We keep getting asked for a racing simulator that really moves, by motor clubs and driver-training centres that run it for members most evenings. I'd like us to build one: a single formula-style seat with wheel, pedals and screen, all moving together. Drivers weigh up to 120 kg. From mid travel it should pitch 5° and roll 8° either way, and swing the tail 5° either way, because that's how people learn to catch a slide. Give it at least 140 mm of straight up and down, at 100 mm/s. Steering kicks back with up to 12 N m, and people stamp on the brake with 700 N.

Parked, it must fit in 2.3 x 1.4 m of floor and under 1.7 m of height, and weigh no more than 250 kg empty, as it often goes upstairs. The seat pan can't be above 500 mm when parked, since not everybody who climbs in is young. Members swap every ten minutes, so I want 300 mm of seat-to-pedal adjustment without tools. It carries a 49-inch curved screen, 1,160 mm wide and 10.5 kg, with a VESA 100 pattern. It runs from one 230 V, 16 A socket. Driver and attendant each need a stop button, and the cockpit mustn't drop when the power goes. Somebody will stand on the base, so let them.

We'll build about 60 a year, to order. It's a premium product: feel and solidity come before price, but don't waste money. We have our own metal shop for sheet, tube, machining and welding, and the usual outside firms for castings, mouldings, plastics, coating and electronics.

**Design reasoning**

**What has to move, and how**

The brief asks for four motions: heave, pitch, roll and a swing of the tail. It doesn't ask for surge or sideways travel. Four upright actuators under the corners give the first three but no yaw. Six leaning legs give everything, at the price of two more servo axes and about 22 kg. I take four leaning struts with a ball joint at each end. They leave two freedoms, and a passive post under the nose removes them by holding it fore-aft and sideways. The two rear struts working against each other then swing the tail about the nose, which is what a slide feels like.

The struts stand beside the cockpit, not under it. Travel, ball nut, guide and bearing alone add up to 152 + 42 + 88 + 21 = 303 mm. With two joints, a floor frame and a seat slide on top, the seat would pass 500 mm. Hung between the struts, the pan is near 420 mm with the rods 50 mm out, and about 370 mm parked.

The lower balls are 1,042 mm apart, the upper ones 660 mm, and the pairs 1,508 mm apart. Each strut measures 711 mm between balls with 50 of its 152 mm out, and leans 15.6°. Over the whole stroke the cockpit rises √(813² − 191²) − √(661² − 191²) = 157 mm. Front against rear, that is 157/1,508, or 6° of pitch.

**Strut force**

About 220 kg rides on the struts. With two thirds of it on the rear pair, each rear strut holds 220 × 9.81 × 0.66 / 2 / cos 15.6° = 740 N. A 1.9 N m servo on a 5 mm lead gives 1.9 × 2π × 0.9 / 0.005 = 2,150 N, nearly three times that, and 6,400 N at peak. A 10 mm lead would halve the force for speed that nobody asked for: 100 mm/s needs only 1,200 rpm at 5 mm. The motor's 2 N m brake holds about 2,500 N through the screw, so the cockpit stays up without power.

Motor, jaw coupling, bearing and 16 x 5 ball screw lie in one line inside a 102 mm shroud. A preloaded 3008 bearing with 21 kN of static capacity takes the thrust. The nut pushes a 50 mm chromed tube through an acetal sleeve 88 mm long. Polyurethane rings end the stroke; at peak force they see 6,400 N on 599 mm², about 11 MPa. Casings and caps are turned from 6061, since 240 of each a year don't pay for a die.

The rod ends sit in forks made from the frame tubes themselves, with the top wall milled away, at the upper ends the bottom one too, and the side walls as lugs. Those walls are only 2.8 mm thick, so I don't let the holes carry the load. The pivot bolt clamps lugs, spacers and ball with 30 kN, and friction on two faces holds 2 × 0.15 × 30 = 9 kN, above the peak.

**Holding the nose**

Two links could locate the nose instead, but a 400 mm link drifts 78²/(2 × 400) = 8 mm over half the travel. A post in a sleeve runs straight. It ends in a GE20 spherical bearing in a piston, inside honed tube of 90 mm bore.

I estimate 770 N across the ball at rated strut force and 2,250 N at peak. Where the 28 mm bar meets its gussets, 143 mm up, the peak gives 322 N m and 149 MPa. As nothing else holds the cockpit fore and aft, I want no weld there: the post is one piece of quenched and tempered 42CrMo4, drawn to its socket by one M16 screw.

A 25 mm bar would see 210 MPa there, and I estimate 300 at its gussets' tips. Against a fatigue limit of 380 that is a factor of only 1.27, and a broken post would let the cockpit fall with its driver. I want 1.5, so at most 253 MPa. From the 28 mm bar the tips stand out 2.5 mm instead of 4, so the stress rises no more sharply, and the peak is about 149 × 300 / 210 = 213 MPa. The sleeve has room for it: leaning 9°, the bar reaches 168 × tan 9° + 15 = 42 mm fore or aft where it begins to swell to its collar, in a bore of 45 mm radius.

Play at the nose would be felt as a knock. A slit acetal ring is therefore driven down the piston's 15° taper by a 300 N wave spring until it fills the bore. It costs about 100 N of drag.

**Frames and skins**

At 60 a year, sawn, bent and laser-cut steel in welding jigs beats anything with tooling. The base is mainly 50 x 3 mm square tube, 500 mm wide at the waist and flared to the struts. Each foot is centred 9 mm from a lower ball, so strut load goes almost straight to the floor. The cockpit has a floor of 40 mm square tube and side rails of 45 x 2.5 mm round tube. A driver's 1,200 N at the middle of a rail's 1,508 mm span gives 452 N m, or 135 MPa even with free ends.

The covers are 2.66 mm steel. Four props under their seams leave 1 mm, so the sheet comes down on them under a foot.

**Wheel, screen, seat and pedals**

Wheel drive, rim, pedals, seat shell and slides are bought. Wheel and screen share one folded cradle that tilts up to 25° upward from level, with three settings. Below level, the 12 N m drive could trap a hand between the turned rim and the seat's front lip. A hand needs 100 mm (ISO 13854), and from the wheel's centre down past the turned rim to the lip, a setting 12.5° lower would leave only 805 − 137 − 614 = 54 mm; at 25° lower the rim would dip into the lip. The level setting leaves 892 − 140 − 614 = 138 mm, or about 124 with the seat reclined 6°, so the clamp bolts' slots end there.

The arm's stands can still undo this. Each has a ring of 18 holes, so the arm can be bolted 20° lower, and the middle setting then leaves only 770 − 139 − 614 = 17 mm. Each ring must keep only the three holes that the arm's bolts use, which fit in one position. The model that follows still has all 18, and that holds up its release.

Wheel and screen weigh on the pivot with up to about 58 N m, too much to hold by hand while pulling a pin, so a gas spring inside the arm balances them. At the level setting, the lowest, it pushes 1,316 N at 43 mm, or 57 N m. The index pin keeps the setting, and clamp bolts take out the play.

The seat slides 220 mm and the pedals 150 mm, both latched by hand. The pedals also tilt to four settings on a pin.

**Power, leads and stops**

The mains terminals and fuses, four servo drives, the computer and the supplies stand on a tray in the base, with one fan blowing in and one out. The struts at rated force and 100 mm/s give 860 W at the rods. With losses, computer, screen, wheel and controls I estimate 2,200 W and 13 A.

Each motor's two leads curve round the strut's lower bolt, so a swing hardly pulls on them. One loom rises to the cockpit in a rolling loop.

The driver's button and the attendant's pendant lie in both channels of a safety relay, which takes away drive torque and supply and lets the brakes close.

The struts' full strokes can't all be combined. At 16.3° of inward swing a rear strut's cap would meet the base tube. The controller stops at 10.5°, and a switch in the tube opens the stop loop at 11.6°. A key on the pendant lets the attendant creep back.

**Building and servicing it**

The base is welded and coated, then takes tray, feet and electronics. Each strut goes together as a cartridge that slides into its casing from the motor end. Its leads are drawn through the base tube before it is bolted down. The cockpit frame gets its post and piston, is lowered into the sleeve, and is pinned to the struts. Pedals, seat, wheel mount and screen follow, then the loom, and the covers last. These are latched, and slide out under the cockpit for service. A nipple at the top of each rod greases the ball nut through a pipe inside.

**Check against the brief**

- Driver of 120 kg: met on strut force: 2,150 N against 740 N level, and about 1,400 N when the tail is fully swung and rests mostly on one strut. Seat, slides and frame: to be tested.
- Heave: met, 157 mm. Speed: met, as a leaning strut at 100 mm/s lifts at 100 mm/s or a little more.
- Pitch: met, 6°. Roll: met, 8.8° at mid travel, where the struts on the low side are fully in. Tail swing: met at mid height, where 10.5° of strut swing moves the tail 157 mm, or 6°.
- Floor: met, 2.04 x 1.18 m. Height: met, 1.46 m parked with the screen at its tallest tilt.
- Mass: 210 kg estimated; to be weighed. The way upstairs isn't shown: as the machine is 1.18 m wide, it has to be worked out whether the cockpit must come off for it.
- Seat height: met where the driver sits, about 370 mm parked against 500. The pan's lip under the knees stands near 560 mm, and the buyer has yet to say whether the limit covers it; if so, the shell's front must come down by at least 62 mm.
- Adjustment: met, 370 mm. With the seat fully reclined the rear deck takes 50 mm, which leaves 320.
- Screen: pattern met, VESA 100 brackets. Their hold on its 10.5 kg in motion: to be tested.
- Steering: met by the drive's rating, 12 N m peak. Brake at 700 N: to be tested.
- Supply: 13 A estimated at rated force, with peaks above 16 A for a fraction of a second; to be measured.
- Stops and holding: both buttons and four brakes are there; to be tested on every machine.
- Standing on the base: to be tested.
- Evening-after-evening life: to be tested, the post first, as a broken one would let the cockpit fall with its driver. I estimate 213 MPa at its gussets' tips at peak, against a fatigue limit of 380, which is a factor of 1.78.
- Cost: not costed.

I see three weak spots, and accept only the second. The guide ring holds about 1,800 N from the side, so at the 2,250 N peak it gives and the nose can move briefly. That stays open: the wave spring must press with at least 300 × 2,250 / 1,800 = 375 N, and the drag rises with it. And large yaw, roll and heave can't be had together, so the motion software has to share them out. The third is the spare holes in the arm's stands, which let the wheel be bolted low enough to trap a hand: they must go.

design.py (build123d, millimetres) builds the pieces and their assembly, and ends with product, the parts list, where each made piece names the folder of its shop programs. Its other words: bodies: what moves as one, the first standing still; joins: how the copies of a body hold; joints: a tree, each at 0 in the pose drawn; stops: copies that meet at the end of a range; loops: pins that close a linkage; couples: gears, screws, belts and cables; cables: drawn only; order: each copy with the way it comes from, and how far; show: about six seconds of the product at work; beside: lies by the product; carries: the load of its use; yearly: how many are made in a year; spec: the ratings, loads, sizes and flows of such a product; drives: what moves each axis; tools: tool points with their payload. Part 1 of 5:

FILE: design.py
"""Four-strut racing motion simulator. x is the driver's right, y forward, z up."""

import math
from contextlib import contextmanager
from itertools import zip_longest
from typing import NamedTuple

from build123d import *


# Stock
TUBE, SMALL_TUBE, WALL, CORNER = 50, 40, 3, 4
THIN, SKIN, TRIM, SHEET, PLATE, SLAB = 1.52, 1.9, 2.66, 3.04, 4.76, 6.35
PLAY = 0.3  # on each side of a folded piece that stands between two others; the wheel arm's bolts close it, and are drawn before they do

# Skeleton: the ball centres of the four struts and of the post
SPAN_Y = 754
LOW_X, LOW_Z, TOP_X, TOP_Z = 521, 50, 330, 735
STRUT = math.hypot(LOW_X - TOP_X, TOP_Z - LOW_Z)
STROKE, DRAWN_OUT, LEAD = 152, 50, 5
SWING = (-14.5, 18)  # of a strut on its lower bolt; inward, a rear one trips its swing switch at 11.6, and its cap would come to the base tube at 16.3
NOSE_Z = 102

# Base
FOOT_D, FOOT_H, PAD_H, FOOT_X = 120, 16, 3, 512
FRAME_Z = FOOT_H + PAD_H
FRAME_MID, FRAME_TOP = FRAME_Z + TUBE / 2, FRAME_Z + TUBE
BASE_TIP, BASE_NOSE_R, BASE_SLOT_X, SLOT_R, PIN_HOLE = 560, 34, 472, 8, 16
SWITCH_X, SWITCH_D, SWITCH_L = 455, 12, 25  # under the middle of the land on a rear strut's cap, when that lies level
LEAD_CLAMP_X, LEAD_R, LEAD_SLEEVE = 482, 50, 8  # a strut's leads curve round its lower bolt to a clamp on the fork's floor
FORK_W, FORK_PLAY, FORK_FLOOR = 44.4, 0.2, -15  # the lugs' inner faces are milled, as the tube's bore varies
WAIST_X, WAIST_Y, FLARE = 250, 381, 32
KNEE_X, KNEE_Y = WAIST_X - TUBE / 2, WAIST_Y + TUBE / 2 * math.tan(math.radians(FLARE / 2))
DIAGONAL = (SPAN_Y - TUBE / 2 - KNEE_Y) / math.cos(math.radians(FLARE))
BASE_CROSS_Y = 360
TRAY_SIDE_Y, TRAY_END_X, GROMMET_X, GROMMET_HOLE = (-300, 0, 300), 200, 240, 25
COVER_TOP, COVER_T, COVER_R, SEAM, SEAM_LIP = 116, TRIM, 202, 1, 20  # thick enough to be stepped on
COVER_INSET = CORNER + COVER_T  # the skirts stand on the flat of the tubes
PROP_X, PROP_REACH, PROP_GAP = 75, 60, 1  # the covers seat on the tubes, and come down on the props under a foot
NOTCH_X, NOTCH_W, NOTCH_L = 185, 40, 50
SLIT_X, SLIT_W, SLIT_H = 256, 3, 6
LATCH_REAR_X, LATCH_SIDE_Y, LATCH_ALONG, LATCH_Z, KEEPER_Z, KEEPER_PITCH = 182, 270, 142, 104, 50, 14

# Post
SLEEVE_D, SLEEVE_BORE, SLEEVE_TOP, SLEEVE_NOTCH, SLEEVE_NOTCH_Z, SLEEVE_STOP_Z = 102, 90, 237, 72, 208, 230.5
NOTCH_FOOT_R, NOTCH_TOP_R = 12, 6
SLEEVE_STOP_AT = 65  # the stop screw's angle, aside from where the post leans
POST_D, POST_JOURNAL, POST_END = 28, 20, -13
GUSSET_T, GUSSET_FILLET, GUSSET_FROM, GUSSET_TIP = 5, 3, 143, (33, 151)  # heights from the ball; the tip is (across both gussets, height)
COLLAR_D, COLLAR_H, POST_SPIGOT, POST_SPIGOT_L, POST_TAPPED = 44, 6, 26, 20, 24
SOCKET_D, SOCKET_L = 48, 50
PISTON_D, PISTON_HUB, PISTON_LOW, PISTON_HIGH, PISTON_TAPER = 86, 72, -14, 20, 15
GUIDE_RING_H, GUIDE_RING_SLIT, WAVE_H, WAVE_W, WAVE_T, WAVES = 24, 5, 3.2, 4, 0.8, 5
HEAVE = (-55, 107)  # what the struts give; the piston has room from -63 to 113.5

# Strut, in heights along it from the lower ball
SHROUD_D, SHROUD_WALL, SHROUD_AT, SHROUD_L = 102, 4, 56, 514
CAP_D, CAP_LIP, CAP_SPIGOT, CAP_BOSS, TOP_SPIGOT_L, BOTTOM_SPIGOT_L = 105, 3, 93.6, 5, 15, 18
CAP_RIM, LAND_W, LAND_H = 1, 10, 5  # the bevel under a bottom cap lies level at 11 degrees of inward swing, as the swing switch's target
CAP_SCREW_IN, CAP_SCREWS, TOP_CLOCK, BOTTOM_CLOCK = 8, 5, 54, 36
VENT_SIZES, VENT_PITCH, VENTS, VENT_LOW, VENT_HIGH = (5, 4, 3.2, 2.5), 10, 24, 101, 466
WINDOW_W, WINDOW_LOW, WINDOW_HIGH = 30, 24, 64
RING_PCD, RING_SCREWS = 75, 10
ROD_D, ROD_TOP, STEM_D, STEM_TOP = 50, 636, 24, 670
EYE_D, EYE_W, EYE_REACH, BALL_D, BALL_W, JAM_H = 42, 15, 66, 28.6, 21, 8
MOTOR_AT, MOTOR_W, MOTOR_L, MOTOR_PCD, MOTOR_PILOT, MOTOR_EAR, SHAFT_D, SHAFT_L = 242, 60, 165, 70, 50, 7, 14, 30
END_RING_H, END_SPIGOT, END_PCD = 20, 4, 78
CASING_D, CASING_BORE, GUIDE_D, GUIDE_L, GUIDE_PROUD, GUIDE_BORE = 88, 60, 63, 88, 3, 50.15
CASING_AT = MOTOR_AT + END_RING_H
CASING_L = SHROUD_AT + SHROUD_L - TOP_SPIGOT_L - CASING_AT
BEARING_BORE, BEARING_D, BEARING_W, BEARING_AT = 40, 68, 21, CASING_AT + END_SPIGOT  # 3008
RACE_NUT_D, RACE_NUT_H = 58, 9  # KM8
BUFFER_D, BUFFER_BORE, BUFFER_H = 58, 51, 6
COUPLING_D, COUPLING_L, COUPLING_AT, JAW_H, JAW_GAP, POCKET_D, SET_SCREW_AT = 30, 22, 250, 9, 7, 31, 9
HUB_TOP, HUB_PIN, JOURNAL_D, JOURNAL_L, SCREW_D, SCREW_L = 42, 34.5, 12, 15, 16, 237
CARRIER_D, CARRIER_FLANGE, CARRIER_L, CARRIER_FLAT = 58, 16, 32, 27
CARRIER_AT = CASING_AT + END_SPIGOT + BEARING_W + 3 + BUFFER_H + DRAWN_OUT
STEM_FLATS, NIPPLE_D, NIPPLE_L, NIPPLE_AT = 22, 6, 4, 10
NUT_L, PORT_X, PORT_DEPTH, PIPE_D, PIPE_WALL, PIPE_R, PIPE_JOG, PIPE_IN = 42, 12, 8, 4, 0.5, 8, 6, 14  # the ball nut's grease port, and the pipe to it
ROD_THREAD, NOSE_THREAD, FINE, ROD_BORE, PLUG_IN, PLUG_HEAD = 42, 26, 1.5, 40, 16, 4
ROD_AT = CARRIER_AT + CARRIER_FLANGE
ROD_L = ROD_TOP - PLUG_HEAD - ROD_AT
PLUG_X, PLUG_Y, PLUG_Z, LEAD_HOLE = 35, 13, 96, 11  # where the motor's two leads leave it, on the strut's outer side
LEAD_PLUGS = {"Power plug": (-12, 17, 21, 44), "Encoder plug": (32, 12, 15, 32)}  # its socket's place on the drive, thread, diameter and length
BUSH_D, BUSH_L, CHANNEL_W, CHANNEL_SPARE = 14, 12, 14.2, 3
PIVOT_HEAD, PIVOT_HEAD_H, PIVOT_THREAD, PIVOT_L = 24, 10, 12, 75
WASHER_D, WASHER_T, WASHER_RECESS = 26, 7.5, 3.5

# Cockpit frame; the rail's corners are those of the right side
RAIL_D, RAIL_WALL, RAIL_R = 45, 2.5, 90
RAIL_TAIL, RAIL_KNEE, RAIL_PEAK, RAIL_NOSE = Vector(230, -856, 780), Vector(383, 20, 641), Vector(333, 385, 850), Vector(206, 1152, 677)
RAIL_SEAM = RAIL_PEAK + (RAIL_NOSE - RAIL_PEAK) * 0.36
BEAM_TIP, BEAM_SLOT_X, BEAM_BOTTOM, BEAM_TOP = TOP_X + TUBE / 2, 303, TOP_Z - TUBE / 2, TOP_Z + TUBE / 2
STUB_X, BRIDGE_X, CHAMFER_CUT = 153, 180, 45
FLOOR_X, FLOOR_Z, FLOOR_REAR, FLOOR_FRONT, RAKE = 160, 363, -510, 1036, 58
FLOOR_BOTTOM, FLOOR_TOP = FLOOR_Z - SMALL_TUBE / 2, FLOOR_Z + SMALL_TUBE / 2
UNDER_Z, UNDER_Y, TIE_Y = FLOOR_BOTTOM - SMALL_TUBE / 2, -412, (110, 1000)
HANGER_LEAN, HANGER_TOP = 5.5, 742
PANEL_OFFSET, PANEL_LEAN, PANEL_SCREW_Y = 6, 3, (-340, -60)
DECK_Z, DECK_X, DECK_FRONT, DECK_REAR, DECK_SLOPE, DECK_LIP = 820, 167, -645, -864, 29, 25
DECK_POST_X, DECK_POST_Y = 148, 14

# Seat and pedals
SLIDE_W, SLIDE_H = 38, 26
SEAT_RAIL, SEAT_RAIL_SCREWS, SEAT_FOOT_SCREWS, SEAT_TRAVEL = (-350, 60), (-320, 30), (-280, -30), (-20, 200)
BRACKET_X, BRACKET_Z, BRACKET_LEAN = 183, FLOOR_TOP + SLIDE_H, 8
SEAT_BOLTS, SEAT_HOLE_PITCH, SEAT_HOLE_SLOT, SEAT_FOOT_SLOT = ((-312, 116), (-20, 110)), 16, 3, 9
FLOOR_PLATE, FLOOR_PLATE_X, FLOOR_SCREW_X, FLOOR_SCREW_Y = (264, 1030), 178, 168, (285, 395, 545, 695, 845, 1005)
PEDAL_RAIL_X, PEDAL_RAIL, PEDAL_RUNNER, PEDAL_RAIL_SCREWS, PEDAL_PLATE_SCREWS = 134, (480, 1005), (770, 1005), (510, 690, 965), (795, 925)
PEDAL_RAIL_Z = FLOOR_TOP + PLATE
PEDAL_PLATE_Z, PEDAL_PLATE_X, PEDAL_PLATE = PEDAL_RAIL_Z + SLIDE_H, 171, (735, 1062)
QUADRANT_Z, QUADRANT_SCREW_X, QUADRANT_SCREWS = PEDAL_PLATE_Z + SLAB, 112, (840, 864, 970)
PEDAL_PIVOT, PEDAL_TILTS, PEDAL_INDEX_R, PEDAL_SLOT_R, PEDAL_TRAVEL = (850, 448), (0, 7.5, 15, 25), 120, 90, 150
CRADLE_X, CRADLE_Z, PEDAL_CRADLE, INDEX_STROKE = 98, 427, (832, 1060), 6
PEDAL_X, PEDAL_Y, PEDAL_SCREWS, PEDAL_HINGE, PEDAL_SWING = 60, 875, [(x, y) for x in (-12, 12) for y in (20, 160)], (22, 26), 12
PEDAL_PAD = (135, 225)  # under the ball of a foot whose heel rests on the pedal plate
PEDAL_LOOP_Y = PEDAL_PLATE[1] + 70  # the pedals' lead lies in a loop ahead of their plate, which opens as they tilt

# Wheel and screen
WHEEL_Y, WHEEL_Z, WHEEL_HUB, RIM_PCD = 100, 892, 52, 70
DRIVE_Y, DRIVE_W, DRIVE_L, DRIVE_PCD, DRIVE_PILOT = 208, 110, 180, 130, 95
CHEEK_X, CHEEK_FOLD, CHEEK_TOP, CRADLE_BOTTOM, CRADLE_REAR, CRADLE_FRONT = 103, 833, 948, 803, 195, 450
CROSS_AT, CHEEK_SCREW_Y, CHEEK_SCREW_Z, DRIVE_PLATE_SCREWS = (358, 884), (231, 331, 432), 937, ((231, 919), (231, 855))
TILT_AT, STAND_AT, WHEEL_TILT = (497, 853), (697, 835), 25  # it tilts upward only, so that a hand has room between the turned rim and the seat's lip
ROSETTE_D, ROSETTE_PCD, ROSETTE_HOLES, TILT_CLAMPS, STAND_LOCKS = 78, 60, 18, (100, 20, 260, 340), (80, 180, 220)
TILT_INDEX_R, TILT_STEPS = 60, 2
STAY_X, STAY_R, STAY_DIP, STAY_BAR_D, STAY_BAR_AT, LUG_T, LUG_R = -40, 53, 62, 20, (436, 850), 7.94, 11  # the gas spring inside the arm, and its crank
STAY_D, STAY_TUBE_L, STAY_ROD_D, STAY_ROD_L, CLEVIS_W, CLEVIS_L, CLEVIS_PIN = 22, 118, 10, 80, 16, 32, 8
ARM_X = CHEEK_X + PLAY + SHEET
STAND_X = ARM_X + PLAY
SCREEN_W, SCREEN_H, SCREEN_T, SCREEN_R, SCREEN_Y, SCREEN_Z = 1160, 365, 17, 900, 243, 1180
MAST_X, MAST_JOG, VESA, VESA_Y = 72, (957, 975), 100, 300
STOP_BOX, STOP_SCREW_PITCH, STOP_Y, STOP_DROP, PENDANT_AT = 64, 40, -70, 14, (310, -150)

# Electronics on the tray: centre, size, and how far beyond the sides the screws of the two fixing ears lie
BOARD, BOARD_AT, BOARD_HOLES, STANDOFF = (120, 90, 1.6), (-110, 255), (110, 80), 10
DRIVE_AT, DRIVE_SIZE = [(-160, 540), (160, 540), (-160, -540), (160, -540)], (150, 130, 48)
COMPUTER_AT, COMPUTER_SIZE = (-30, -175), (280, 250, 76)
SUPPLY_AT, SUPPLY_SIZE = (-110, 70), (130, 98, 30)
WHEEL_SUPPLY_AT, WHEEL_SUPPLY_SIZE = (0, -515), (70, 140, 34)
CONTACTOR_AT, CONTACTOR_SIZE = (110, 140), (58, 45, 60)
TERMINALS_AT, DRIVE_FUSES_AT, TERMINALS_SIZE = (110, 35), (110, 245), (90, 42, 36)
RELAY_AT, RELAY_SIZE = (0, 510), (90, 45, 45)
FAN_AT, FAN_W, FAN_H, FAN_HOLES, EAR = [(0, 635), (0, -660)], 120, 38, 105, 8
EARTH_AT, COVER_EARTH_Z, INLET_Y, INLET_Z, SOCKETS_Y, PENDANT_LEAD_Y = (175, -70), 85, 95, 88, 5, -50
MAIN_FEED, MAINS, POWER, SIGNAL, THIN_LEAD, EARTH = 8.5, 7, 6.5, 5.5, 4, 3.5  # cable diameters
LOOM = {"screen mains": MAINS, "wheel USB": THIN_LEAD, "video": SIGNAL, "stop": THIN_LEAD, "48 V": POWER, "pedal USB": THIN_LEAD, "earth": EARTH}  # six round the last
LOOM_D, LOOM_LAY, LOOM_R, LOOP_R, LOOP_Y = 19, 5.6, 60, 85, 200
CLIP_T, CLIP_REACH, STUD_L = 1.5, 19, 14

UP, DOWN, RIGHT, LEFT, FRONT, REAR = (Vector(v) for v in ((0, 0, 1), (0, 0, -1), (1, 0, 0), (-1, 0, 0), (0, 1, 0), (0, -1, 0)))
ON = (Align.CENTER, Align.CENTER, Align.MIN)
SIDES = (-1, 1)
PITCH = {3: 0.5, 4: 0.7, 5: 0.8, 6: 1, 8: 1.25, 10: 1.5, 12: 1.75, 16: 2}
RIVET_NUTS = {4: (6, 10.5, 4.5), 5: (7, 12, 5), 6: (9, 14, 5.5)}  # hole, length, and where the thread starts
CLINCH_NUTS = {4: (5.4, 7.9, 2), 5: (6.4, 8.7, 2), 6: (8.7, 11, 4)}  # hole, body and height


# ---------------------------------------------------------------- features


def sin(angle):
    return math.sin(math.radians(angle))


def cos(angle):
    return math.cos(math.radians(angle))


def tan(angle):
    return math.tan(math.radians(angle))


def polar(radius, angle, centre=(0, 0)):
    return centre[0] + radius * cos(angle), centre[1] + radius * sin(angle)


def circle_of(diameter, count, first=0, centre=(0, 0)):
    return [polar(diameter / 2, first + 360 * k / count, centre) for k in range(count)]


def radial(angle, d, z):
    return (*polar(d / 2, angle), z), (-cos(angle), -sin(angle), 0)


def sided(point, side):
    return Vector(side * point.X, point.Y, point.Z)


def rounded_edges(points, radii, closed):
    """Lines through the points, with an arc of its radius in each corner."""
    corners = []
    for k, (p, r) in enumerate(zip(points, radii)):
        if not r:
            corners.append((p, None, p))
            continue
        a, b = (points[k - 1] - p).normalized(), (points[(k + 1) % len(points)] - p).normalized()
        half = a.get_angle(b) / 2
        corners.append((p + a * r / tan(half), p + (a + b).normalized() * r * (1 / sin(half) - 1), p + b * r / tan(half)))
    edges = []
    for k, (start, middle, end) in enumerate(corners):
        if middle is not None:
            edges.append(Edge.make_three_point_arc(start, middle, end))
        following = corners[(k + 1) % len(corners)][0]
        if (closed or k < len(corners) - 1) and (following - end).length > 1e-6:
            edges.append(Edge.make_line(end, following))
    return edges


def outline(*corners):
    """A face from corners (x, y) or (x, y, radius)."""
    face = Face(Wire(rounded_edges([Vector(c[0], c[1]) for c in corners], [c[2] if len(c) > 2 else 0 for c in corners], True)))
    return face if face.normal_at().Z > 0 else -face


def oblong(x0, x1, y0, y1, radius=0):
    return outline((x0, y0, radius), (x1, y0, radius), (x1, y1, radius), (x0, y1, radius))


def both_halves(*corners):
    """An outline that is symmetric about the y axis, from its right half."""
    return outline(*corners, *[(-c[0], *c[1:]) for c in corners[::-1] if c[0]])


def disc(x, y, diameter):
    return Face(Wire.make_circle(diameter / 2, Plane((x, y, 0))))


def slot(x, y, length, width):
    """A hole that is drawn out toward +x."""
    return oblong(x - width / 2, x + length + width / 2, y - width / 2, y + width / 2, width / 2) if length else disc(x, y, width)


def arc_slot(centre, radius, first, last, width):
    with BuildSketch() as sketch:
        SlotArc(Edge.make_three_point_arc(*[polar(radius, a, centre) for a in (first, (first + last) / 2, last)]), width)
    return sketch.sketch.face()


def cut_out(face, *windows):
    with BuildSketch() as sketch:
        add(face)
        for window in windows:
            add(window, mode=Mode.SUBTRACT)
    return sketch.sketch.face()


def cross_windows(x, y, long, high, radius=1.5):
    """Four triangular windows that leave a cross."""
    return [*[outline((x - 0.51 * long, y + s * high, radius), (x + 0.51 * long, y + s * high, radius), (x, y + s * 0.36 * high, radius)) for s in SIDES],
            *[outline((x + s * long, y - 0.72 * high, radius), (x + s * long, y + 0.72 * high, radius), (x + s * 0.39 * long, y, radius)) for s in SIDES]]


class Bore(NamedTuple):
    """A drilled hole. With a thread, d is its size; a blind thread is drilled three pitches deeper. takes names what is set in it."""
    at: tuple
    along: tuple
    d: float
    depth: float
    pitch: float = 0
    blind: bool = False
    countersink: float = 0
    takes: str = ""


def tapped(at, along, d, depth, blind=False):
    return Bore(at, along, d, depth, PITCH[d], blind)


def riveted(at, along, d):
    """For a flush rivet nut in a tube's wall."""
    hole = RIVET_NUTS[d][0]
    return Bore(at, along, hole, WALL + 1, countersink=hole + 1, takes=f"Rivet nut M{d}")


def clinched(at, along, d, thickness):
    """For a clinch nut on the sheet's far face."""
    return Bore(at, along, CLINCH_NUTS[d][0], thickness, takes=f"Clinch nut M{d}")


def cut_with_sheet(bores):
    return [disc(*b.at[:2], b.d) for b in bores]


def drill(bores):
    """Takes the holes out of the part that is being built."""
    tools = []
    for b in bores:
        tools.append(Solid.make_cylinder(b.d / 2, b.depth + 1, Plane(Vector(b.at) - Vector(b.along), z_dir=b.along)))
        if b.blind:
            tools[-1] += Solid.make_cylinder((b.d - b.pitch) / 2, b.depth + 3 * b.pitch, Plane(b.at, z_dir=b.along))
        if b.countersink:
            tools[-1] += Solid.make_cone(b.countersink / 2 + 0.5, 0, b.countersink / 2 + 0.5, Plane(Vector(b.at) - Vector(b.along) * 0.5, z_dir=b.along))
    add(tools, mode=Mode.SUBTRACT)


def spin(outside, inside=(), mode=Mode.ADD):
    """Revolves a section about z; both profiles are (diameter, height) from the bottom up."""
    inside = inside or [(0, outside[0][1]), (0, outside[-1][1])]
    revolve(Plane.XZ * outline(*[(d / 2, z) for d, z in (*outside, *inside[::-1])]), Axis.Z, mode=mode)


def block(x0, x1, y0, y1, z0, z1, radius=0, mode=Mode.ADD):
    extrude(Plane.XY.offset(z0) * oblong(x0, x1, y0, y1, radius), z1 - z0, dir=UP, mode=mode)


def peg(at, along, d, length, mode=Mode.ADD):
    add(Solid.make_cylinder(d / 2, length, Plane(at, z_dir=along)), mode=mode)


def across(face, x0, x1, mode=Mode.ADD):
    """Extrudes an outline drawn in y and z from x0 to x1."""
    extrude(Plane.YZ.offset(x0) * face, x1 - x0, dir=RIGHT, mode=mode)


def along_y(face, y0, y1, mode=Mode.ADD):
    """Extrudes an outline drawn in x and z from y0 to y1."""
    extrude(Plane.XZ.offset(-y0) * face, y1 - y0, dir=FRONT, mode=mode)


class Bar(NamedTuple):
    """A sawn box tube along x; each end is (mitre, bevel)."""
    start: float
    end: float
    w: float = TUBE
    h: float = TUBE
    first: tuple = (0, 0)
    last: tuple = (0, 0)


def saw(bar):
    section = cut_out(oblong(-bar.w / 2, bar.w / 2, -bar.h / 2, bar.h / 2, CORNER), oblong(WALL - bar.w / 2, bar.w / 2 - WALL, WALL - bar.h / 2, bar.h / 2 - WALL, CORNER - WALL))
    across(section, bar.start - TUBE, bar.end + TUBE)
    for x, (mitre, bevel), keep in ((bar.start, bar.first, Keep.TOP), (bar.end, bar.last, Keep.BOTTOM)):
        split(bisect_by=Plane((x, 0, 0), z_dir=(1, -tan(mitre), -tan(bevel))), keep=keep)


class Sheet:
    """A folded sheet: a base face on z = 0, and flanges. Outlines run to the sharp corners of the underside."""

    def __init__(self, thickness, face):
        self.t = self.r = thickness
        self.faces, self.folded, self.unfolded, self.bends, self.strips, self.knees = [face], [Location()], [Location()], [], [], []

    def hinge(self, a, b):
        return Location((a[0], a[1], 0), (0, 0, math.degrees(math.atan2(b[1] - a[1], b[0] - a[0]))))

    def flange(self, a, b, angle, face, on=0, past=5, relief=None):
        """Adds a flange to the left of the edge a to b. Its face has x along that edge and y away from it; a positive angle folds up.
        Beyond a relief at the edge's end, the face may reach below the fold."""
        t, r, edge, length = self.t, self.r, self.hinge(a, b), math.dist(a, b)
        back = (r + t * (angle > 0)) * tan(abs(angle) / 2)
        allowance = math.radians(abs(angle)) * (r + 0.38 * t)
        self.faces[on] = self.faces[on].cut(edge * oblong(-past, length + past, -back, 1)).face()
        face = face.cut(oblong(-(relief or length), length + (relief or length), -50, back))
        flat = self.unfolded[on] * edge
        ends = lambda shape, y: [(e.bounding_box().min.X, e.bounding_box().max.X) for e in shape.edges() if all(abs((e @ u).Y - y) < 1e-4 for u in (0, 1))]
        spans = [(max(p[0], c[0]), min(p[1], c[1])) for p in ends(edge.inverse() * self.faces[on], -back) for c in ends(face, back)]
        spans = [(x0, x1) for x0, x1 in spans if x1 > x0]
        for x0, x1 in spans:
            section = Plane.XZ.offset(back) * oblong(x0, x1, 0, t)
            axis = Axis((0, -back, r + t if angle > 0 else -r), (math.copysign(1, angle), 0, 0))
            self.knees.append(self.folded[on] * edge * Solid.revolve(section, abs(angle), axis))
            self.strips.append(flat * oblong(x0, x1, -back, allowance - back))
        line = [(flat * Pos(x, allowance / 2 - back)).position for x in (min(spans)[0], max(spans)[1])]
        self.bends.append((*line, angle))
        self.faces.append(face)
        self.folded.append(self.folded[on] * edge * Rot(angle, 0, 0))
        self.unfolded.append(flat * Pos(0, allowance - 2 * back))
        return len(self.faces) - 1

    def fold(self):
        add([*[at * Solid.extrude(f, UP * self.t) for at, face in zip(self.folded, self.faces) for f in face.faces()], *self.knees])


def sawn(bar, bores=()):
    with BuildPart() as part:
        saw(bar)
        if bores:
            drill(bores)
    return part.part


def folded(sheet, bores=(), mirrored=False):
    with BuildPart() as part:
        sheet.fold()
        if bores:
            drill(bores)
        if mirrored:
            mirror(about=Plane.YZ, mode=Mode.REPLACE)
    return part.part


def turned(outside, inside=(), bores=()):
    with BuildPart() as part:
        spin(outside, inside)
        if bores:
            drill(bores)
    return part.part


# ---------------------------------------------------------------- base frame

REAR_TUBE = Bar(0, BASE_TIP)  # two halves that the mill can take, butt-welded and ground flush
FRONT_TUBE = Bar(42, BASE_TIP)
SIDE_TUBE = Bar(-KNEE_Y, KNEE_Y, first=(-FLARE / 2, 0), last=(FLARE / 2, 0))
BASE_CROSS = Bar(TUBE - WAIST_X, WAIST_X - TUBE, SMALL_TUBE, SMALL_TUBE)


def diagonal_bar(hand):
    return Bar(0, DIAGONAL, first=(-hand * FLARE / 2, 0), last=(-hand * FLARE, 0))


def keeper_holes(x, side):
    return [riveted((x + s * KEEPER_PITCH / 2, side * TUBE / 2, KEEPER_Z - FRAME_MID), (0, -side, 0), 4) for s in SIDES]


def under_hole(x, d=5, h=TUBE):
    return riveted((x, 0, -h / 2), UP, d)


def top_hole(x, d=6, y=0, h=TUBE):
    return riveted((x, y, h / 2), DOWN, d)


CORNER_HOLES = [Bore((FOOT_X, 0, -TUBE / 2), UP, 9, WALL + 1), under_hole(TRAY_END_X), Bore((GROMMET_X, 0, TUBE / 2), DOWN, GROMMET_HOLE, WALL + 1)]
REAR_TUBE_HOLES = [*CORNER_HOLES, *[b for s in SIDES for b in keeper_holes(LATCH_REAR_X, s)], Bore((SWITCH_X, 0, TUBE / 2), DOWN, SWITCH_D, WALL + 1, pitch=1)]
SIDE_TUBE_HOLES = [*[under_hole(y) for y in TRAY_SIDE_Y], *[b for s in SIDES for b in keeper_holes(s * LATCH_SIDE_Y, -1)]]


def lower_fork():
    """The side walls become the lugs of a rod end: rounded, with the top wall cut away."""
    far, top = BASE_TIP + 10, TUBE / 2
    along_y(cut_out(oblong(BASE_TIP - BASE_NOSE_R, far, top - BASE_NOSE_R, top + 5), disc(BASE_TIP - BASE_NOSE_R, top - BASE_NOSE_R, 2 * BASE_NOSE_R)), -TUBE, TUBE, Mode.SUBTRACT)
    block(BASE_SLOT_X, far, -FORK_W / 2, FORK_W / 2, FORK_FLOOR, top + 1, SLOT_R, Mode.SUBTRACT)
    peg((LOW_X, -TUBE, LOW_Z - FRAME_MID), FRONT, PIN_HOLE, 2 * TUBE, Mode.SUBTRACT)


def make_base_rear_tube():
    with BuildPart() as part:
        saw(REAR_TUBE)
        lower_fork()
        drill(REAR_TUBE_HOLES)
    return part.part


def make_base_front_tube():
    with BuildPart() as part:
        saw(FRONT_TUBE)
        lower_fork()
        Cylinder(SLEEVE_D / 2, 2 * TUBE, mode=Mode.SUBTRACT)
        drill(CORNER_HOLES)
    return part.part


def make_base_side_tube():
    return sawn(SIDE_TUBE, SIDE_TUBE_HOLES)


def make_left_diagonal():
    return sawn(diagonal_bar(-1), keeper_holes(LATCH_ALONG, 1))


def make_right_diagonal():
    return sawn(diagonal_bar(1), keeper_holes(LATCH_ALONG, -1))


def make_base_cross_tube():
    return sawn(BASE_CROSS)


SLEEVE_L = SLEEVE_TOP - FRAME_Z
SLEEVE_HOLES = [tapped(*radial(SLEEVE_STOP_AT, SLEEVE_D, SLEEVE_STOP_Z - FRAME_Z), 6, 8)]


def sleeve_notch(reach):
    """The corners of the notch, from the top edge on one side to that on the other."""
    half = [(reach, SLEEVE_L, 0), (SLEEVE_NOTCH / 2, SLEEVE_L, NOTCH_TOP_R), (SLEEVE_NOTCH / 2, SLEEVE_NOTCH_Z - FRAME_Z, NOTCH_FOOT_R)]
    return [*[(-y, z, r) for y, z, r in half], *half[::-1]]


def make_post_sleeve():
    """Sawn from honed cylinder tube, 90 H9. Its bore is left as sold, masked, and greased."""
    with BuildPart() as part:
        spin([(SLEEVE_D, 0), (SLEEVE_D, SLEEVE_L)], [(SLEEVE_BORE, 0), (SLEEVE_BORE, SLEEVE_L)])
        across(outline(*sleeve_notch(SLEEVE_D), (SLEEVE_D, SLEEVE_L + 20), (-SLEEVE_D, SLEEVE_L + 20)), -SLEEVE_D, SLEEVE_D, Mode.SUBTRACT)
        drill(SLEEVE_HOLES)
    return part.part


def sleeve_floor_sheet():
    return Sheet(SHEET, cut_out(disc(0, 0, SLEEVE_BORE - 0.4), disc(0, 0, 10)))


def make_sleeve_floor():
    return folded(sleeve_floor_sheet())


def bump_stop_sheet():
    return Sheet(PAD_H, cut_out(disc(0, 0, SLEEVE_BORE - 12), disc(0, 0, 44)))


def make_bump_stop():
    return folded(bump_stop_sheet())


FOOT_OUTSIDE = [(FOOT_D - 1, 0), (FOOT_D, 0.5), (FOOT_D, FOOT_H - 1), (FOOT_D - 2, FOOT_H)]


def make_foot():
    return turned(FOOT_OUTSIDE, bores=[tapped((0, 0, FOOT_H), DOWN, 8, FOOT_H)])


def foot_pad_sheet():
    return Sheet(PAD_H, disc(0, 0, FOOT_D - 1))


def make_foot_pad():
    return folded(foot_pad_sheet())


def flared(inset, y):
    """How far out the base's flared side lies at y, measured that far inside its outer face."""
    return WAIST_X + (y - WAIST_Y) * tan(FLARE) - inset / cos(FLARE)


def ears(at, size):
    return [(at[0] + s * (size[0] / 2 + EAR), at[1]) for s in SIDES]


def corners_of(at, pitch_x, pitch_y):
    return [(at[0] + a * pitch_x / 2, at[1] + b * pitch_y / 2) for a in SIDES for b in SIDES]


TRAY_UNITS = {"Servo drive": (DRIVE_AT, DRIVE_SIZE), "Computer": ([COMPUTER_AT], COMPUTER_SIZE), "Control supply": ([SUPPLY_AT], SUPPLY_SIZE),
              "Contactor": ([CONTACTOR_AT], CONTACTOR_SIZE), "Terminal block": ([TERMINALS_AT], TERMINALS_SIZE), "Drive fuse block": ([DRIVE_FUSES_AT], TERMINALS_SIZE),
              "Wheel supply": ([WHEEL_SUPPLY_AT], WHEEL_SUPPLY_SIZE), "Safety relay": ([RELAY_AT], RELAY_SIZE)}
TRAY_SCREWS = [*[(s * KNEE_X, y) for s in SIDES for y in TRAY_SIDE_Y], *corners_of((0, 0), 2 * TRAY_END_X, 2 * SPAN_Y)]
UNIT_SCREWS = [p for spots, size in TRAY_UNITS.values() for at in spots for p in ears(at, size)]
FAN_SCREWS = [p for at in FAN_AT for p in corners_of(at, FAN_HOLES, FAN_HOLES)]
TRAY_HOLES = [*[clinched((*p, SKIN), DOWN, 4, SKIN) for p in (*UNIT_SCREWS, *FAN_SCREWS)], Bore((*EARTH_AT, 0), UP, 4, SKIN, takes="Earth stud")]


def tray_sheet():
    """The floor of the electronics bay. The front fan draws in; the rear one is turned over, and blows out; the post's sleeve breathes through the round hole"""
    inset, end, neck = 10, SPAN_Y + 15, 615
    half = [(290, end, 5), (305, 690, 150), (flared(inset, neck), neck, 5), (flared(inset, WAIST_Y + 3), WAIST_Y + 3)]
    reach = lambda k: math.sqrt(57**2 - (10 * k) ** 2) - 2
    grilles = [oblong(x + 10 * k - 3.75, x + 10 * k + 3.75, y - reach(k), y + reach(k), 3) for x, y in FAN_AT for k in range(-5, 6)]
    holes = [*[disc(*p, 6) for p in TRAY_SCREWS], *[disc(*p, 4.2) for p in corners_of(BOARD_AT, *BOARD_HOLES)], *cut_with_sheet(TRAY_HOLES), disc(0, SPAN_Y, 14)]
    return Sheet(SKIN, cut_out(both_halves(*half, *[(c[0], -c[1], *c[2:]) for c in half[::-1]]), *grilles, *holes))


def make_tray():
    return folded(tray_sheet())


INLET_BODY, INLET_FLANGE, SOCKETS_BODY, SOCKETS_FLANGE, PANEL_H, PANEL_FLANGE_H = 62, 92, 54, 82, 27.4, 31
INLET_SCREWS = [y + s * (flange / 2 - 7) for y, flange in ((INLET_Y, INLET_FLANGE), (SOCKETS_Y, SOCKETS_FLANGE)) for s in SIDES]
INLET_SPAN, BASE_EARTH = (PENDANT_LEAD_Y - 14, INLET_Y + INLET_FLANGE / 2 + 3), (PENDANT_LEAD_Y - 24, 8)
INLET_PLATE_HOLES = [tapped((*p, PLATE), DOWN, 4, PLATE) for p in (*[(y, 0) for y in INLET_SCREWS], BASE_EARTH)]


def inlet_plate_sheet():
    """It stands on the right side tube behind the skirt, with cut-outs for an IEC 60320 C20 inlet, the computer's sockets and the pendant's lead"""
    low, rear, front = FRAME_TOP - INLET_Z, BASE_EARTH[0] - 10, INLET_SPAN[1] + 6
    windows = [oblong(y - long / 2 - 0.3, y + long / 2 + 0.3, -PANEL_H / 2 - 0.3, PANEL_H / 2 + 0.3, 2) for y, long in ((INLET_Y, INLET_BODY), (SOCKETS_Y, SOCKETS_BODY))]
    return Sheet(PLATE, cut_out(outline((rear, low), (front, low), (front, 22, 4), (rear, 22, 4)), *windows, disc(PENDANT_LEAD_Y, 0, LEAD_HOLE)))


def make_inlet_plate():
    return folded(inlet_plate_sheet(), INLET_PLATE_HOLES)


# ---------------------------------------------------------------- covers

COVER_X, COVER_Y, COVER_Z = WAIST_X - COVER_INSET, SPAN_Y + TUBE / 2 - COVER_INSET, COVER_TOP - COVER_T
SKIRT = COVER_Z - FRAME_TOP
COVER_APEX = (flared(COVER_INSET, COVER_Y), COVER_Y)
COVER_SEAM = WAIST_Y + SEAM + 2
INLET_X = COVER_X - 1


def on_skirt(x, y, angle, z):
    """A place on a skirt that faces toward angle, and the way in; x and y lie on the frame's outer face."""
    return (*polar(COVER_T - COVER_INSET, angle, (x, y)), z - COVER_Z), (-cos(angle), -sin(angle), 0)


def on_flare(along, side):
    x, y = polar(TUBE / 2, -FLARE, polar(along, 90 - FLARE, (KNEE_X, KNEE_Y)))
    return side * x, y, 90 - side * (90 + FLARE)


def cover_holes(latches, earth):
    return [*[clinched(*on_skirt(*p, LATCH_Z), 4, COVER_T) for p in latches], Bore(*on_skirt(*earth, COVER_EARTH_Z), 4, COVER_T, takes="Earth stud")]


FLARE_LATCHES = [on_flare(LATCH_ALONG, s) for s in (1, -1)]
END_LATCHES = [(s * LATCH_REAR_X, SPAN_Y + TUBE / 2, 90) for s in SIDES]
SIDE_LATCHES = [(s * WAIST_X, e * LATCH_SIDE_Y, 90 - 90 * s) for s in SIDES for e in SIDES]
# Each cover has its own earth stud, in a skirt on the right
FRONT_COVER_HOLES = cover_holes(FLARE_LATCHES, on_flare(70, 1))
REAR_COVER_HOLES = cover_holes(FLARE_LATCHES + END_LATCHES, on_flare(70, -1))
MIDDLE_COVER_HOLES = cover_holes(SIDE_LATCHES, (WAIST_X, -130, 0))


def end_cover_sheet(front):
    """The front cover is notched for the post. The rear one is drawn the same way round, and turned."""
    seam, tip, end = (flared(COVER_INSET, COVER_SEAM), COVER_SEAM), polar(COVER_R, 270 - FLARE, COVER_APEX), (COVER_APEX[0] - COVER_R, COVER_Y)
    notch_x, gap = NOTCH_X if front else -NOTCH_X, SLEEVE_D / 2 + 5
    windows = [*[disc(s * COVER_APEX[0], COVER_Y, 2 * COVER_R) for s in SIDES], oblong(notch_x - NOTCH_W / 2, notch_x + NOTCH_W / 2, COVER_SEAM - NOTCH_L, COVER_SEAM + NOTCH_L, NOTCH_W / 2 - 2)]
    sheet = Sheet(COVER_T, cut_out(both_halves(COVER_APEX, seam), *windows, *[oblong(-gap, gap, SPAN_Y - gap, SPAN_Y + 3 * gap, gap)] * front))
    skirt = oblong(-1, 2 * end[0] + 1, 0, SKIRT)
    slits = [oblong(x - SLIT_W / 2, x + SLIT_W / 2, SKIRT - SLIT_H, SKIRT + 1) for x in (end[0] - SLIT_X, end[0] + SLIT_X)]
    sheet.flange((-end[0], COVER_Y), end, -90, skirt.cut(oblong(end[0] - gap, end[0] + gap, -1, SKIRT + 1)) if front else cut_out(skirt, *slits))
    side = math.dist(tip, seam)
    sheet.flange(tip, seam, -90, oblong(-1, side - 2, 0, SKIRT))
    sheet.flange((-seam[0], seam[1]), (-tip[0], tip[1]), -90, oblong(2, side + 1, 0, SKIRT))
    return sheet


def make_front_cover():
    return folded(end_cover_sheet(True), FRONT_COVER_HOLES)


def make_rear_cover():
    return folded(end_cover_sheet(False), REAR_COVER_HOLES)


def middle_cover_sheet():
    y = WAIST_Y + 2 - COVER_T
    sheet = Sheet(COVER_T, oblong(-COVER_X, COVER_X, -y, y))
    for s in SIDES:
        sheet.flange((-s * COVER_X, s * y), (s * COVER_X, s * y), -90, oblong(4, 2 * COVER_X - 4, 0, SEAM_LIP))
    inlet = oblong(y - INLET_SPAN[1], y - INLET_SPAN[0], COVER_Z - INLET_Z - PANEL_FLANGE_H / 2 - 0.5, SKIRT + 10, 4)  # open below, so that the cover lifts off the inlet
    sheet.flange((COVER_X, y), (COVER_X, -y), -90, cut_out(oblong(0, 2 * y, 0, SKIRT), inlet))
    sheet.flange((-COVER_X, -y), (-COVER_X, y), -90, oblong(0, 2 * y, 0, SKIRT))
    return sheet


def make_middle_cover():
    return folded(middle_cover_sheet(), MIDDLE_COVER_HOLES)


CORNER_GAP = 0.6
CORNER_ARC = 90 - FLARE - 2 * CORNER_GAP


def make_cover_corner():
    with BuildPart() as part:
        revolve(Plane.XZ * oblong(COVER_R, COVER_R + COVER_T, 0, SKIRT), Axis.Z, CORNER_ARC)
    return part.part


WALL_FROM = math.degrees(math.asin((TUBE - COVER_INSET + 0.05) / COVER_R))
WALL_ARC = 90 - FLARE - 2 * WALL_FROM


def make_corner_wall():
    """Under a cover's corner, it shuts the bay between end tube and diagonal"""
    with BuildPart() as part:
        revolve(Plane.XZ * oblong(COVER_R, COVER_R + COVER_T, 0, TUBE), Axis.Z, WALL_ARC)
    return part.part


def prop_sheet():
    """It stands on a cross tube and bears both covers at their seam, round the middle one's lip; x runs outward from the tube's middle"""
    top, foot, lip = COVER_Z - PROP_GAP - FRAME_Z - SMALL_TUBE, SMALL_TUBE / 2 - CORNER, COVER_SEAM - SEAM - BASE_CROSS_Y
    gap = [(lip + 3, top), (lip + 3, top - SEAM_LIP - 2, 3), (lip - COVER_T - 5, top - SEAM_LIP - 2, 3), (lip - COVER_T - 5, top)]
    return Sheet(PLATE, outline((-foot, 0), (foot, 0), (PROP_REACH, top - 20, 4), (PROP_REACH, top, 2), *gap, (-foot, top, 2)))


def make_cover_prop():
    return folded(prop_sheet())


def make_toggle_latch():
    """Its origin is the screw, on the skirt; z points out and y up. Base, lever and loop are one piece, shut past centre"""
    drop, step = KEEPER_Z - LATCH_Z + 12, COVER_T - COVER_INSET
    with BuildPart() as part:
        extrude(outline((-5, 6, 4), (5, 6, 4), (8, -16), (8, -30), (-8, -30), (-8, -16)), 1.5)
        across(outline((-7, 1.5), (-7, 4), (-15, 6), (-21, 13, 3), (-30, 13, 2), (-30, 1.5)), -7, 7)
        block(-2.5, 2.5, -16, -9, 2, 13, 1, Mode.SUBTRACT)  # eye in the lever
        peg((-10.5, -27, 5 - step), RIGHT, 3, 21)
        loop = rounded_edges([Vector(x, y, 5 - step) for x, y in ((-9, -26.5), (-9, drop - 1.5), (9, drop - 1.5), (9, -26.5))], (0, 4, 4, 0), False)
        sweep(Plane(loop[0] @ 0, z_dir=loop[0] % 0) * disc(0, 0, 2.8), Wire(loop))
        peg((0, 0, 0), UP, 4.3, 2, Mode.SUBTRACT)
    return part.part


def make_latch_keeper():
    with BuildPart() as part:
        extrude(cut_out(both_halves((5, 17), (5, 9), (12, 4, 2), (12, -5, 4)), *[disc(s * KEEPER_PITCH / 2, 0, 4.3) for s in SIDES]), 1.5)
        across(outline((17, 1.5), (17, 9, 3), (9, 9), (9, 7), (11.9, 7), (11.9, 1.5)), -4.5, 4.5)
    return part.part


# ---------------------------------------------------------------- strut


def cap_angles(first):
    return [first + 360 * k / CAP_SCREWS for k in range(CAP_SCREWS)]


SHROUD_SCREWS = [radial(a, SHROUD_D, z) for first, z in ((BOTTOM_CLOCK, CAP_SCREW_IN), (TOP_CLOCK, SHROUD_L - CAP_SCREW_IN)) for a in cap_angles(first)]
SHROUD_HOLES = [*[Bore(*radial(360 * (k + row / 2) / VENTS, SHROUD_D, z + way * row * VENT_PITCH), d, SHROUD_WALL + 1)
                  for z, way in ((VENT_LOW, 1), (VENT_HIGH, -1)) for row, d in enumerate(VENT_SIZES) for k in range(VENTS)],
                *[Bore(*spot, 4.5, SHROUD_WALL + 1, countersink=9) for spot in SHROUD_SCREWS]]


def window_face():
    return outline((-WINDOW_W / 2, WINDOW_LOW, 4), (WINDOW_W / 2, WINDOW_LOW, 4), (WINDOW_W / 2, WINDOW_HIGH, WINDOW_W / 2), (-WINDOW_W / 2, WINDOW_HIGH, WINDOW_W / 2))


def make_shroud():
    bore = SHROUD_D - 2 * SHROUD_WALL
    with BuildPart() as part:
        spin([(SHROUD_D, 0), (SHROUD_D, SHROUD_L)], [(bore, 0), (bore, SHROUD_L)])
        across(window_face(), 0, SHROUD_D, Mode.SUBTRACT)
        drill(SHROUD_HOLES)
    return part.part


CAP_UNDER = CAP_RIM + LAND_H

BOTTOM_CAP_OUTSIDE = [(29, -CAP_LIP - CAP_BOSS), (30, 0.5 - CAP_LIP - CAP_BOSS), (30, -CAP_UNDER), (CAP_D - 2 * LAND_W, -CAP_UNDER), (CAP_D, -CAP_RIM), (CAP_D, 0),
                      (CAP_SPIGOT, 0), (CAP_SPIGOT, BOTTOM_SPIGOT_L - 1), (CAP_SPIGOT - 2, BOTTOM_SPIGOT_L)]
# Two sets of screw holes, so that the shroud goes on with its window either way
BOTTOM_CAP_HOLES = [*[Bore((PLUG_X, s * PLUG_Y, BOTTOM_SPIGOT_L), DOWN, LEAD_HOLE, BOTTOM_SPIGOT_L + CAP_UNDER) for s in SIDES],
                    *[tapped(*radial(a, CAP_SPIGOT, CAP_SCREW_IN), 4, 9.5, True) for turn in (0, 180) for a in cap_angles(BOTTOM_CLOCK + turn)]]


def make_bottom_cap():
    return turned(BOTTOM_CAP_OUTSIDE, [(16, -CAP_LIP - CAP_BOSS), (16, BOTTOM_SPIGOT_L)], BOTTOM_CAP_HOLES)


WIPER_D, WIPER_H = 58, 5
TOP_CAP_OUTSIDE = [(CAP_SPIGOT - 2, -TOP_SPIGOT_L), (CAP_SPIGOT, 1 - TOP_SPIGOT_L), (CAP_SPIGOT, 0), (CAP_D, 0), (CAP_D, CAP_LIP - 0.8), (CAP_D - 1.6, CAP_LIP)]
TOP_CAP_INSIDE = [(GUIDE_D + 1.1, -TOP_SPIGOT_L), (GUIDE_D + 0.1, 0.5 - TOP_SPIGOT_L), (GUIDE_D + 0.1, GUIDE_PROUD + 0.2 - TOP_SPIGOT_L), (ROD_D + 1, GUIDE_PROUD + 0.2 - TOP_SPIGOT_L),
                  (ROD_D + 1, CAP_LIP - WIPER_H), (WIPER_D, CAP_LIP - WIPER_H), (WIPER_D, CAP_LIP - 0.5), (WIPER_D + 1, CAP_LIP)]
TOP_CAP_HOLES = [*[Bore((*p, CAP_LIP), DOWN, 6.6, CAP_LIP + TOP_SPIGOT_L) for p in circle_of(RING_PCD, RING_SCREWS)],
                 *[tapped(*radial(a, CAP_SPIGOT, -CAP_SCREW_IN), 4, 9.5, True) for a in cap_angles(TOP_CLOCK)]]


def make_top_cap():
    return turned(TOP_CAP_OUTSIDE, TOP_CAP_INSIDE, TOP_CAP_HOLES)


SEAT_DEPTH, GUIDE_AT = CARRIER_AT - DRAWN_OUT - BUFFER_H - CASING_AT, CASING_L + GUIDE_PROUD - GUIDE_L
CASING_INSIDE = [(BEARING_D + 1.6, 0), (BEARING_D, 0.8), (BEARING_D, SEAT_DEPTH), (CASING_BORE, SEAT_DEPTH), (CASING_BORE, GUIDE_AT), (GUIDE_D, GUIDE_AT), (GUIDE_D, CASING_L - 0.8), (GUIDE_D + 1.6, CASING_L)]
CASING_HOLES = [*[tapped((*p, 0), UP, 5, 12, True) for p in circle_of(END_PCD, 4)], *[tapped((*p, CASING_L), DOWN, 6, 14, True) for p in circle_of(RING_PCD, RING_SCREWS)]]
CHANNEL_LOW = CARRIER_AT + CARRIER_FLANGE / 2 - DRAWN_OUT - BUSH_D / 2 - CHANNEL_SPARE - CASING_AT


def channel_face():
    """The guide bush only keeps the rod from turning: the buffers end the stroke before it comes to either end."""
    return oblong(-CHANNEL_W / 2, CHANNEL_W / 2, CHANNEL_LOW, CHANNEL_LOW + STROKE + BUSH_D + 2 * CHANNEL_SPARE, CHANNEL_W / 2)


def make_casing():
    with BuildPart() as part:
        spin([(CASING_D, 0), (CASING_D, CASING_L)], CASING_INSIDE)
        along_y(channel_face(), 0, CASING_D, Mode.SUBTRACT)
        drill(CASING_HOLES)
    return part.part


GUIDE_OUTSIDE = [(GUIDE_D - 2, 0), (GUIDE_D - 0.04, 1), (GUIDE_D - 0.04, GUIDE_L - 0.5), (GUIDE_D - 1, GUIDE_L)]
GUIDE_INSIDE = [(GUIDE_BORE + 2, 0), (GUIDE_BORE, 1), (GUIDE_BORE, GUIDE_L)]


def make_guide_sleeve():
    return turned(GUIDE_OUTSIDE, GUIDE_INSIDE)


END_SHOULDER = END_RING_H - 0.5  # the spigot meets the bearing first, and clamps its outer ring
END_TOP = END_RING_H + END_SPIGOT
END_RING_OUTSIDE = [(CASING_D - 1, 0), (CASING_D, 0.5), (CASING_D, END_SHOULDER), (BEARING_D - 0.04, END_SHOULDER), (BEARING_D - 0.04, END_TOP - 0.5), (BEARING_D - 1, END_TOP)]
END_RING_INSIDE = [(MOTOR_PILOT + 1, 0), (MOTOR_PILOT, 0.5), (MOTOR_PILOT, END_TOP - RACE_NUT_H - 3), (CASING_BORE + 1, END_TOP - RACE_NUT_H - 3), (CASING_BORE + 1, END_TOP)]
END_RING_HOLES = [*[Bore((*p, 0), UP, 5.5, END_RING_H) for p in circle_of(END_PCD, 4)], *[tapped((*p, 0), UP, 5, 14.5, True) for p in circle_of(MOTOR_PCD, 4, 45)]]


def make_end_ring():
    return turned(END_RING_OUTSIDE, END_RING_INSIDE, END_RING_HOLES)


HUB_LOW, HUB_FLANGE, HUB_RELIEF, HUB_SEAT = -RACE_NUT_H - 1, 6, (-2, 1), BEARING_BORE + 0.01
POCKET_TOP = COUPLING_AT + COUPLING_L + JAW_H + 0.5 - BEARING_AT
HUB_JAW_LOW = POCKET_TOP - JAW_H
HUB_OUTSIDE = [(BEARING_BORE - 2.4, HUB_LOW), (BEARING_BORE, HUB_LOW + 1.2), (BEARING_BORE, HUB_RELIEF[0]), *[(37.5, z) for z in HUB_RELIEF], (HUB_SEAT, HUB_RELIEF[1]),
               (HUB_SEAT, BEARING_W), (47, BEARING_W), (47, BEARING_W + HUB_FLANGE),
               (22, BEARING_W + HUB_FLANGE), (22, HUB_TOP - 0.5), (21, HUB_TOP)]
HUB_INSIDE = [(POCKET_D, HUB_LOW), (POCKET_D, HUB_JAW_LOW), (JOURNAL_D, HUB_JAW_LOW), (JOURNAL_D, HUB_TOP - 0.4), (JOURNAL_D + 0.8, HUB_TOP)]


def quadrant(side, hand, reach):
    """The room between two legs of the coupling's insert."""
    g = JAW_GAP / 2
    return oblong(side * g, side * reach, side * hand * g, side * hand * reach, 2.5)


def hub_pocket_face():
    with BuildSketch() as pocket:
        Circle(POCKET_D / 2)
        for side in SIDES:
            add(quadrant(side, 1, POCKET_D), mode=Mode.SUBTRACT)
        Circle(JOURNAL_D / 2 + 1)
        fillet([v for v in pocket.vertices() if abs(Vector(v).length - POCKET_D / 2) < 0.01 and abs(v.Y) > 0.1], 2.5)
    return pocket.sketch.face()


def make_hub():
    with BuildPart() as part:
        spin(HUB_OUTSIDE, HUB_INSIDE)
        extrude(Plane.XY.offset(HUB_JAW_LOW) * hub_pocket_face(), JAW_H, dir=UP, mode=Mode.SUBTRACT)
        peg((-20, 0, HUB_PIN), RIGHT, 4, 40, Mode.SUBTRACT)
    return part.part


def make_race_nut():
    """It clamps the bearing's inner ring, and has four slots for a socket."""
    with BuildPart() as part:
        spin([(RACE_NUT_D, 0), (RACE_NUT_D, RACE_NUT_H - 2.5), (50, RACE_NUT_H)], [(BEARING_BORE, 0), (BEARING_BORE, RACE_NUT_H)])
        with PolarLocations(RACE_NUT_D / 2, 4):
            Box(5, 6, RACE_NUT_H, align=ON, mode=Mode.SUBTRACT)
    return part.part


def buffer_seat_sheet():
    """It lies between the bearing's outer ring and the casing's shoulder, and bears the lower buffer."""
    return Sheet(SHEET, cut_out(disc(0, 0, BEARING_D - 0.5), disc(0, 0, BUFFER_BORE)))


def make_buffer_seat():
    return folded(buffer_seat_sheet())


COUPLING_OUTSIDE = [(COUPLING_D - 1, 0), (COUPLING_D, 0.5), (COUPLING_D, COUPLING_L + JAW_H)]
COUPLING_INSIDE = [(SHAFT_D + 1, 0), (SHAFT_D, 0.5), (SHAFT_D, COUPLING_L + JAW_H)]
KEY_W, KEYWAY, KEY_CLOCK = 5, 9.3, 90
COUPLING_HOLES = [tapped(*radial(KEY_CLOCK, COUPLING_D, SET_SCREW_AT), 5, 7)]


def make_coupling_half():
    with BuildPart() as part:
        spin(COUPLING_OUTSIDE, COUPLING_INSIDE)
        extrude(Plane.XY.offset(COUPLING_L) * cut_out(disc(0, 0, 2 * COUPLING_D), *[quadrant(s, -1, 18) for s in SIDES]), JAW_H, dir=UP, mode=Mode.SUBTRACT)
        block(-KEY_W / 2, KEY_W / 2, 0, KEYWAY, 0, COUPLING_L + JAW_H, mode=Mode.SUBTRACT)  # DIN 6885 keyway
        drill(COUPLING_HOLES)
    return part.part


def make_coupling_insert():
    with BuildPart() as part:
        block(-12, 12, -JAW_GAP / 2, JAW_GAP / 2, 0, JAW_H + 0.4)
        block(-JAW_GAP / 2, JAW_GAP / 2, -12, 12, 0, JAW_H + 0.4)
        peg((0, 0, 0), UP, 5, JAW_H + 1, Mode.SUBTRACT)
    return part.part


RELIEF_D, RELIEF_W = 39.5, 3
CARRIER_OUTSIDE = [(CARRIER_D - 1, 0), (CARRIER_D, 0.5), (CARRIER_D, CARRIER_FLANGE), (RELIEF_D, CARRIER_FLANGE), (RELIEF_D, CARRIER_FLANGE + RELIEF_W),
                   (ROD_THREAD, CARRIER_FLANGE + RELIEF_W), (ROD_THREAD, CARRIER_L - 1.2), (ROD_THREAD - 2.4, CARRIER_L)]
CARRIER_HOLES = [tapped((0, CARRIER_FLAT, CARRIER_FLANGE / 2), REAR, 5, 9, True)]


def make_nut_carrier():
    with BuildPart() as part:
        spin(CARRIER_OUTSIDE, [(NOSE_THREAD, 0), (NOSE_THREAD, CARRIER_L)])
        for s in SIDES:  # for the guide bush, and for the vice
            block(-CARRIER_D, CARRIER_D, s * CARRIER_FLAT, s * CARRIER_D, 0, CARRIER_L, mode=Mode.SUBTRACT)
        drill(CARRIER_HOLES)
    return part.part


ROD_TAPPED = 18
ROD_END_BORE = [(ROD_THREAD, 0), (ROD_THREAD, ROD_TAPPED), (ROD_THREAD + 0.4, ROD_TAPPED), (ROD_THREAD + 0.4, ROD_TAPPED + 4), (ROD_BORE, ROD_TAPPED + 4)]


def make_sliding_tube():
    return turned([(ROD_D, 0), (ROD_D, ROD_L)], [*ROD_END_BORE, *[(d, ROD_L - z) for d, z in ROD_END_BORE[::-1]]])


STEM_L, STEM_TAPPED = STEM_TOP - ROD_TOP + PLUG_HEAD, 29
PLUG_OUTSIDE = [(ROD_THREAD - 2.4, -PLUG_IN), (ROD_THREAD, 1.2 - PLUG_IN), (ROD_THREAD, -RELIEF_W), (RELIEF_D, -RELIEF_W), (RELIEF_D, 0), (ROD_D, 0), (ROD_D, PLUG_HEAD - 2),
                (ROD_D - 4, PLUG_HEAD), (STEM_D, PLUG_HEAD), (STEM_D, STEM_L - 0.5), (STEM_D - 1, STEM_L)]


FLATS_FROM = PLUG_HEAD + 0.5
GREASE_HOLES = [tapped((0, STEM_FLATS / 2, NIPPLE_AT), REAR, NIPPLE_D, NIPPLE_L + 1), Bore((0, 0, -PLUG_IN), UP, PIPE_D + 0.1, PLUG_IN + PLUG_HEAD, countersink=10)]


def make_rod_plug():
    """A spanner on its flats tightens both threads of the sliding tube, and holds against the jam nut. Grease goes down through it into the pipe to the ball nut."""
    with BuildPart() as part:
        spin(PLUG_OUTSIDE)
        for s in SIDES:
            block(-STEM_D, STEM_D, s * STEM_FLATS / 2, s * STEM_D, FLATS_FROM, STEM_L, mode=Mode.SUBTRACT)
        drill([tapped((0, 0, STEM_L), DOWN, 16, STEM_TAPPED, True), *GREASE_HOLES])
    return part.part


def make_grease_nipple():
    with BuildPart() as part:
        hexagon(7, 0, 3)
        peg((0, 0, 0), DOWN, NIPPLE_D, NIPPLE_L)
        spin([(1.5, 1.5), (5.5, 3)], mode=Mode.SUBTRACT)
    return part.part


NUT_AT, PLUG_UNDER = CARRIER_AT + CARRIER_L, ROD_AT + ROD_L - PLUG_IN
PIPE_POINTS = [Vector(-PORT_X, 0, NUT_AT + NUT_L - PORT_DEPTH), Vector(-PORT_X, 0, PLUG_UNDER - PIPE_JOG - PORT_X), UP * (PLUG_UNDER - PIPE_JOG), UP * (PLUG_UNDER + PIPE_IN)]


def make_grease_pipe():
    """It rises from the ball nut's port beside the screw, and comes to the axis over the screw's tip, so that the plug screws on over it. It is filled before it goes in."""
    return bent_tube(PIPE_POINTS, PIPE_D, PIPE_WALL, PIPE_R)


BUSH_OUTSIDE, BUSH_BORE = [(BUSH_D, 0), (BUSH_D, BUSH_L - 0.5), (BUSH_D - 1, BUSH_L)], 5.2


def make_guide_bush():
    return turned(BUSH_OUTSIDE, [(BUSH_BORE, 0), (BUSH_BORE, BUSH_L)])


SPACER_L = (FORK_W - FORK_PLAY - BALL_W) / 2
SPACER_OUTSIDE = [(23, 0), (25, 1), (25, 3), (19.4, 7), (19.4, SPACER_L)]
SPACER_INSIDE = [(PIN_HOLE + 1, 0), (PIN_HOLE, 0.5), (PIN_HOLE, SPACER_L)]
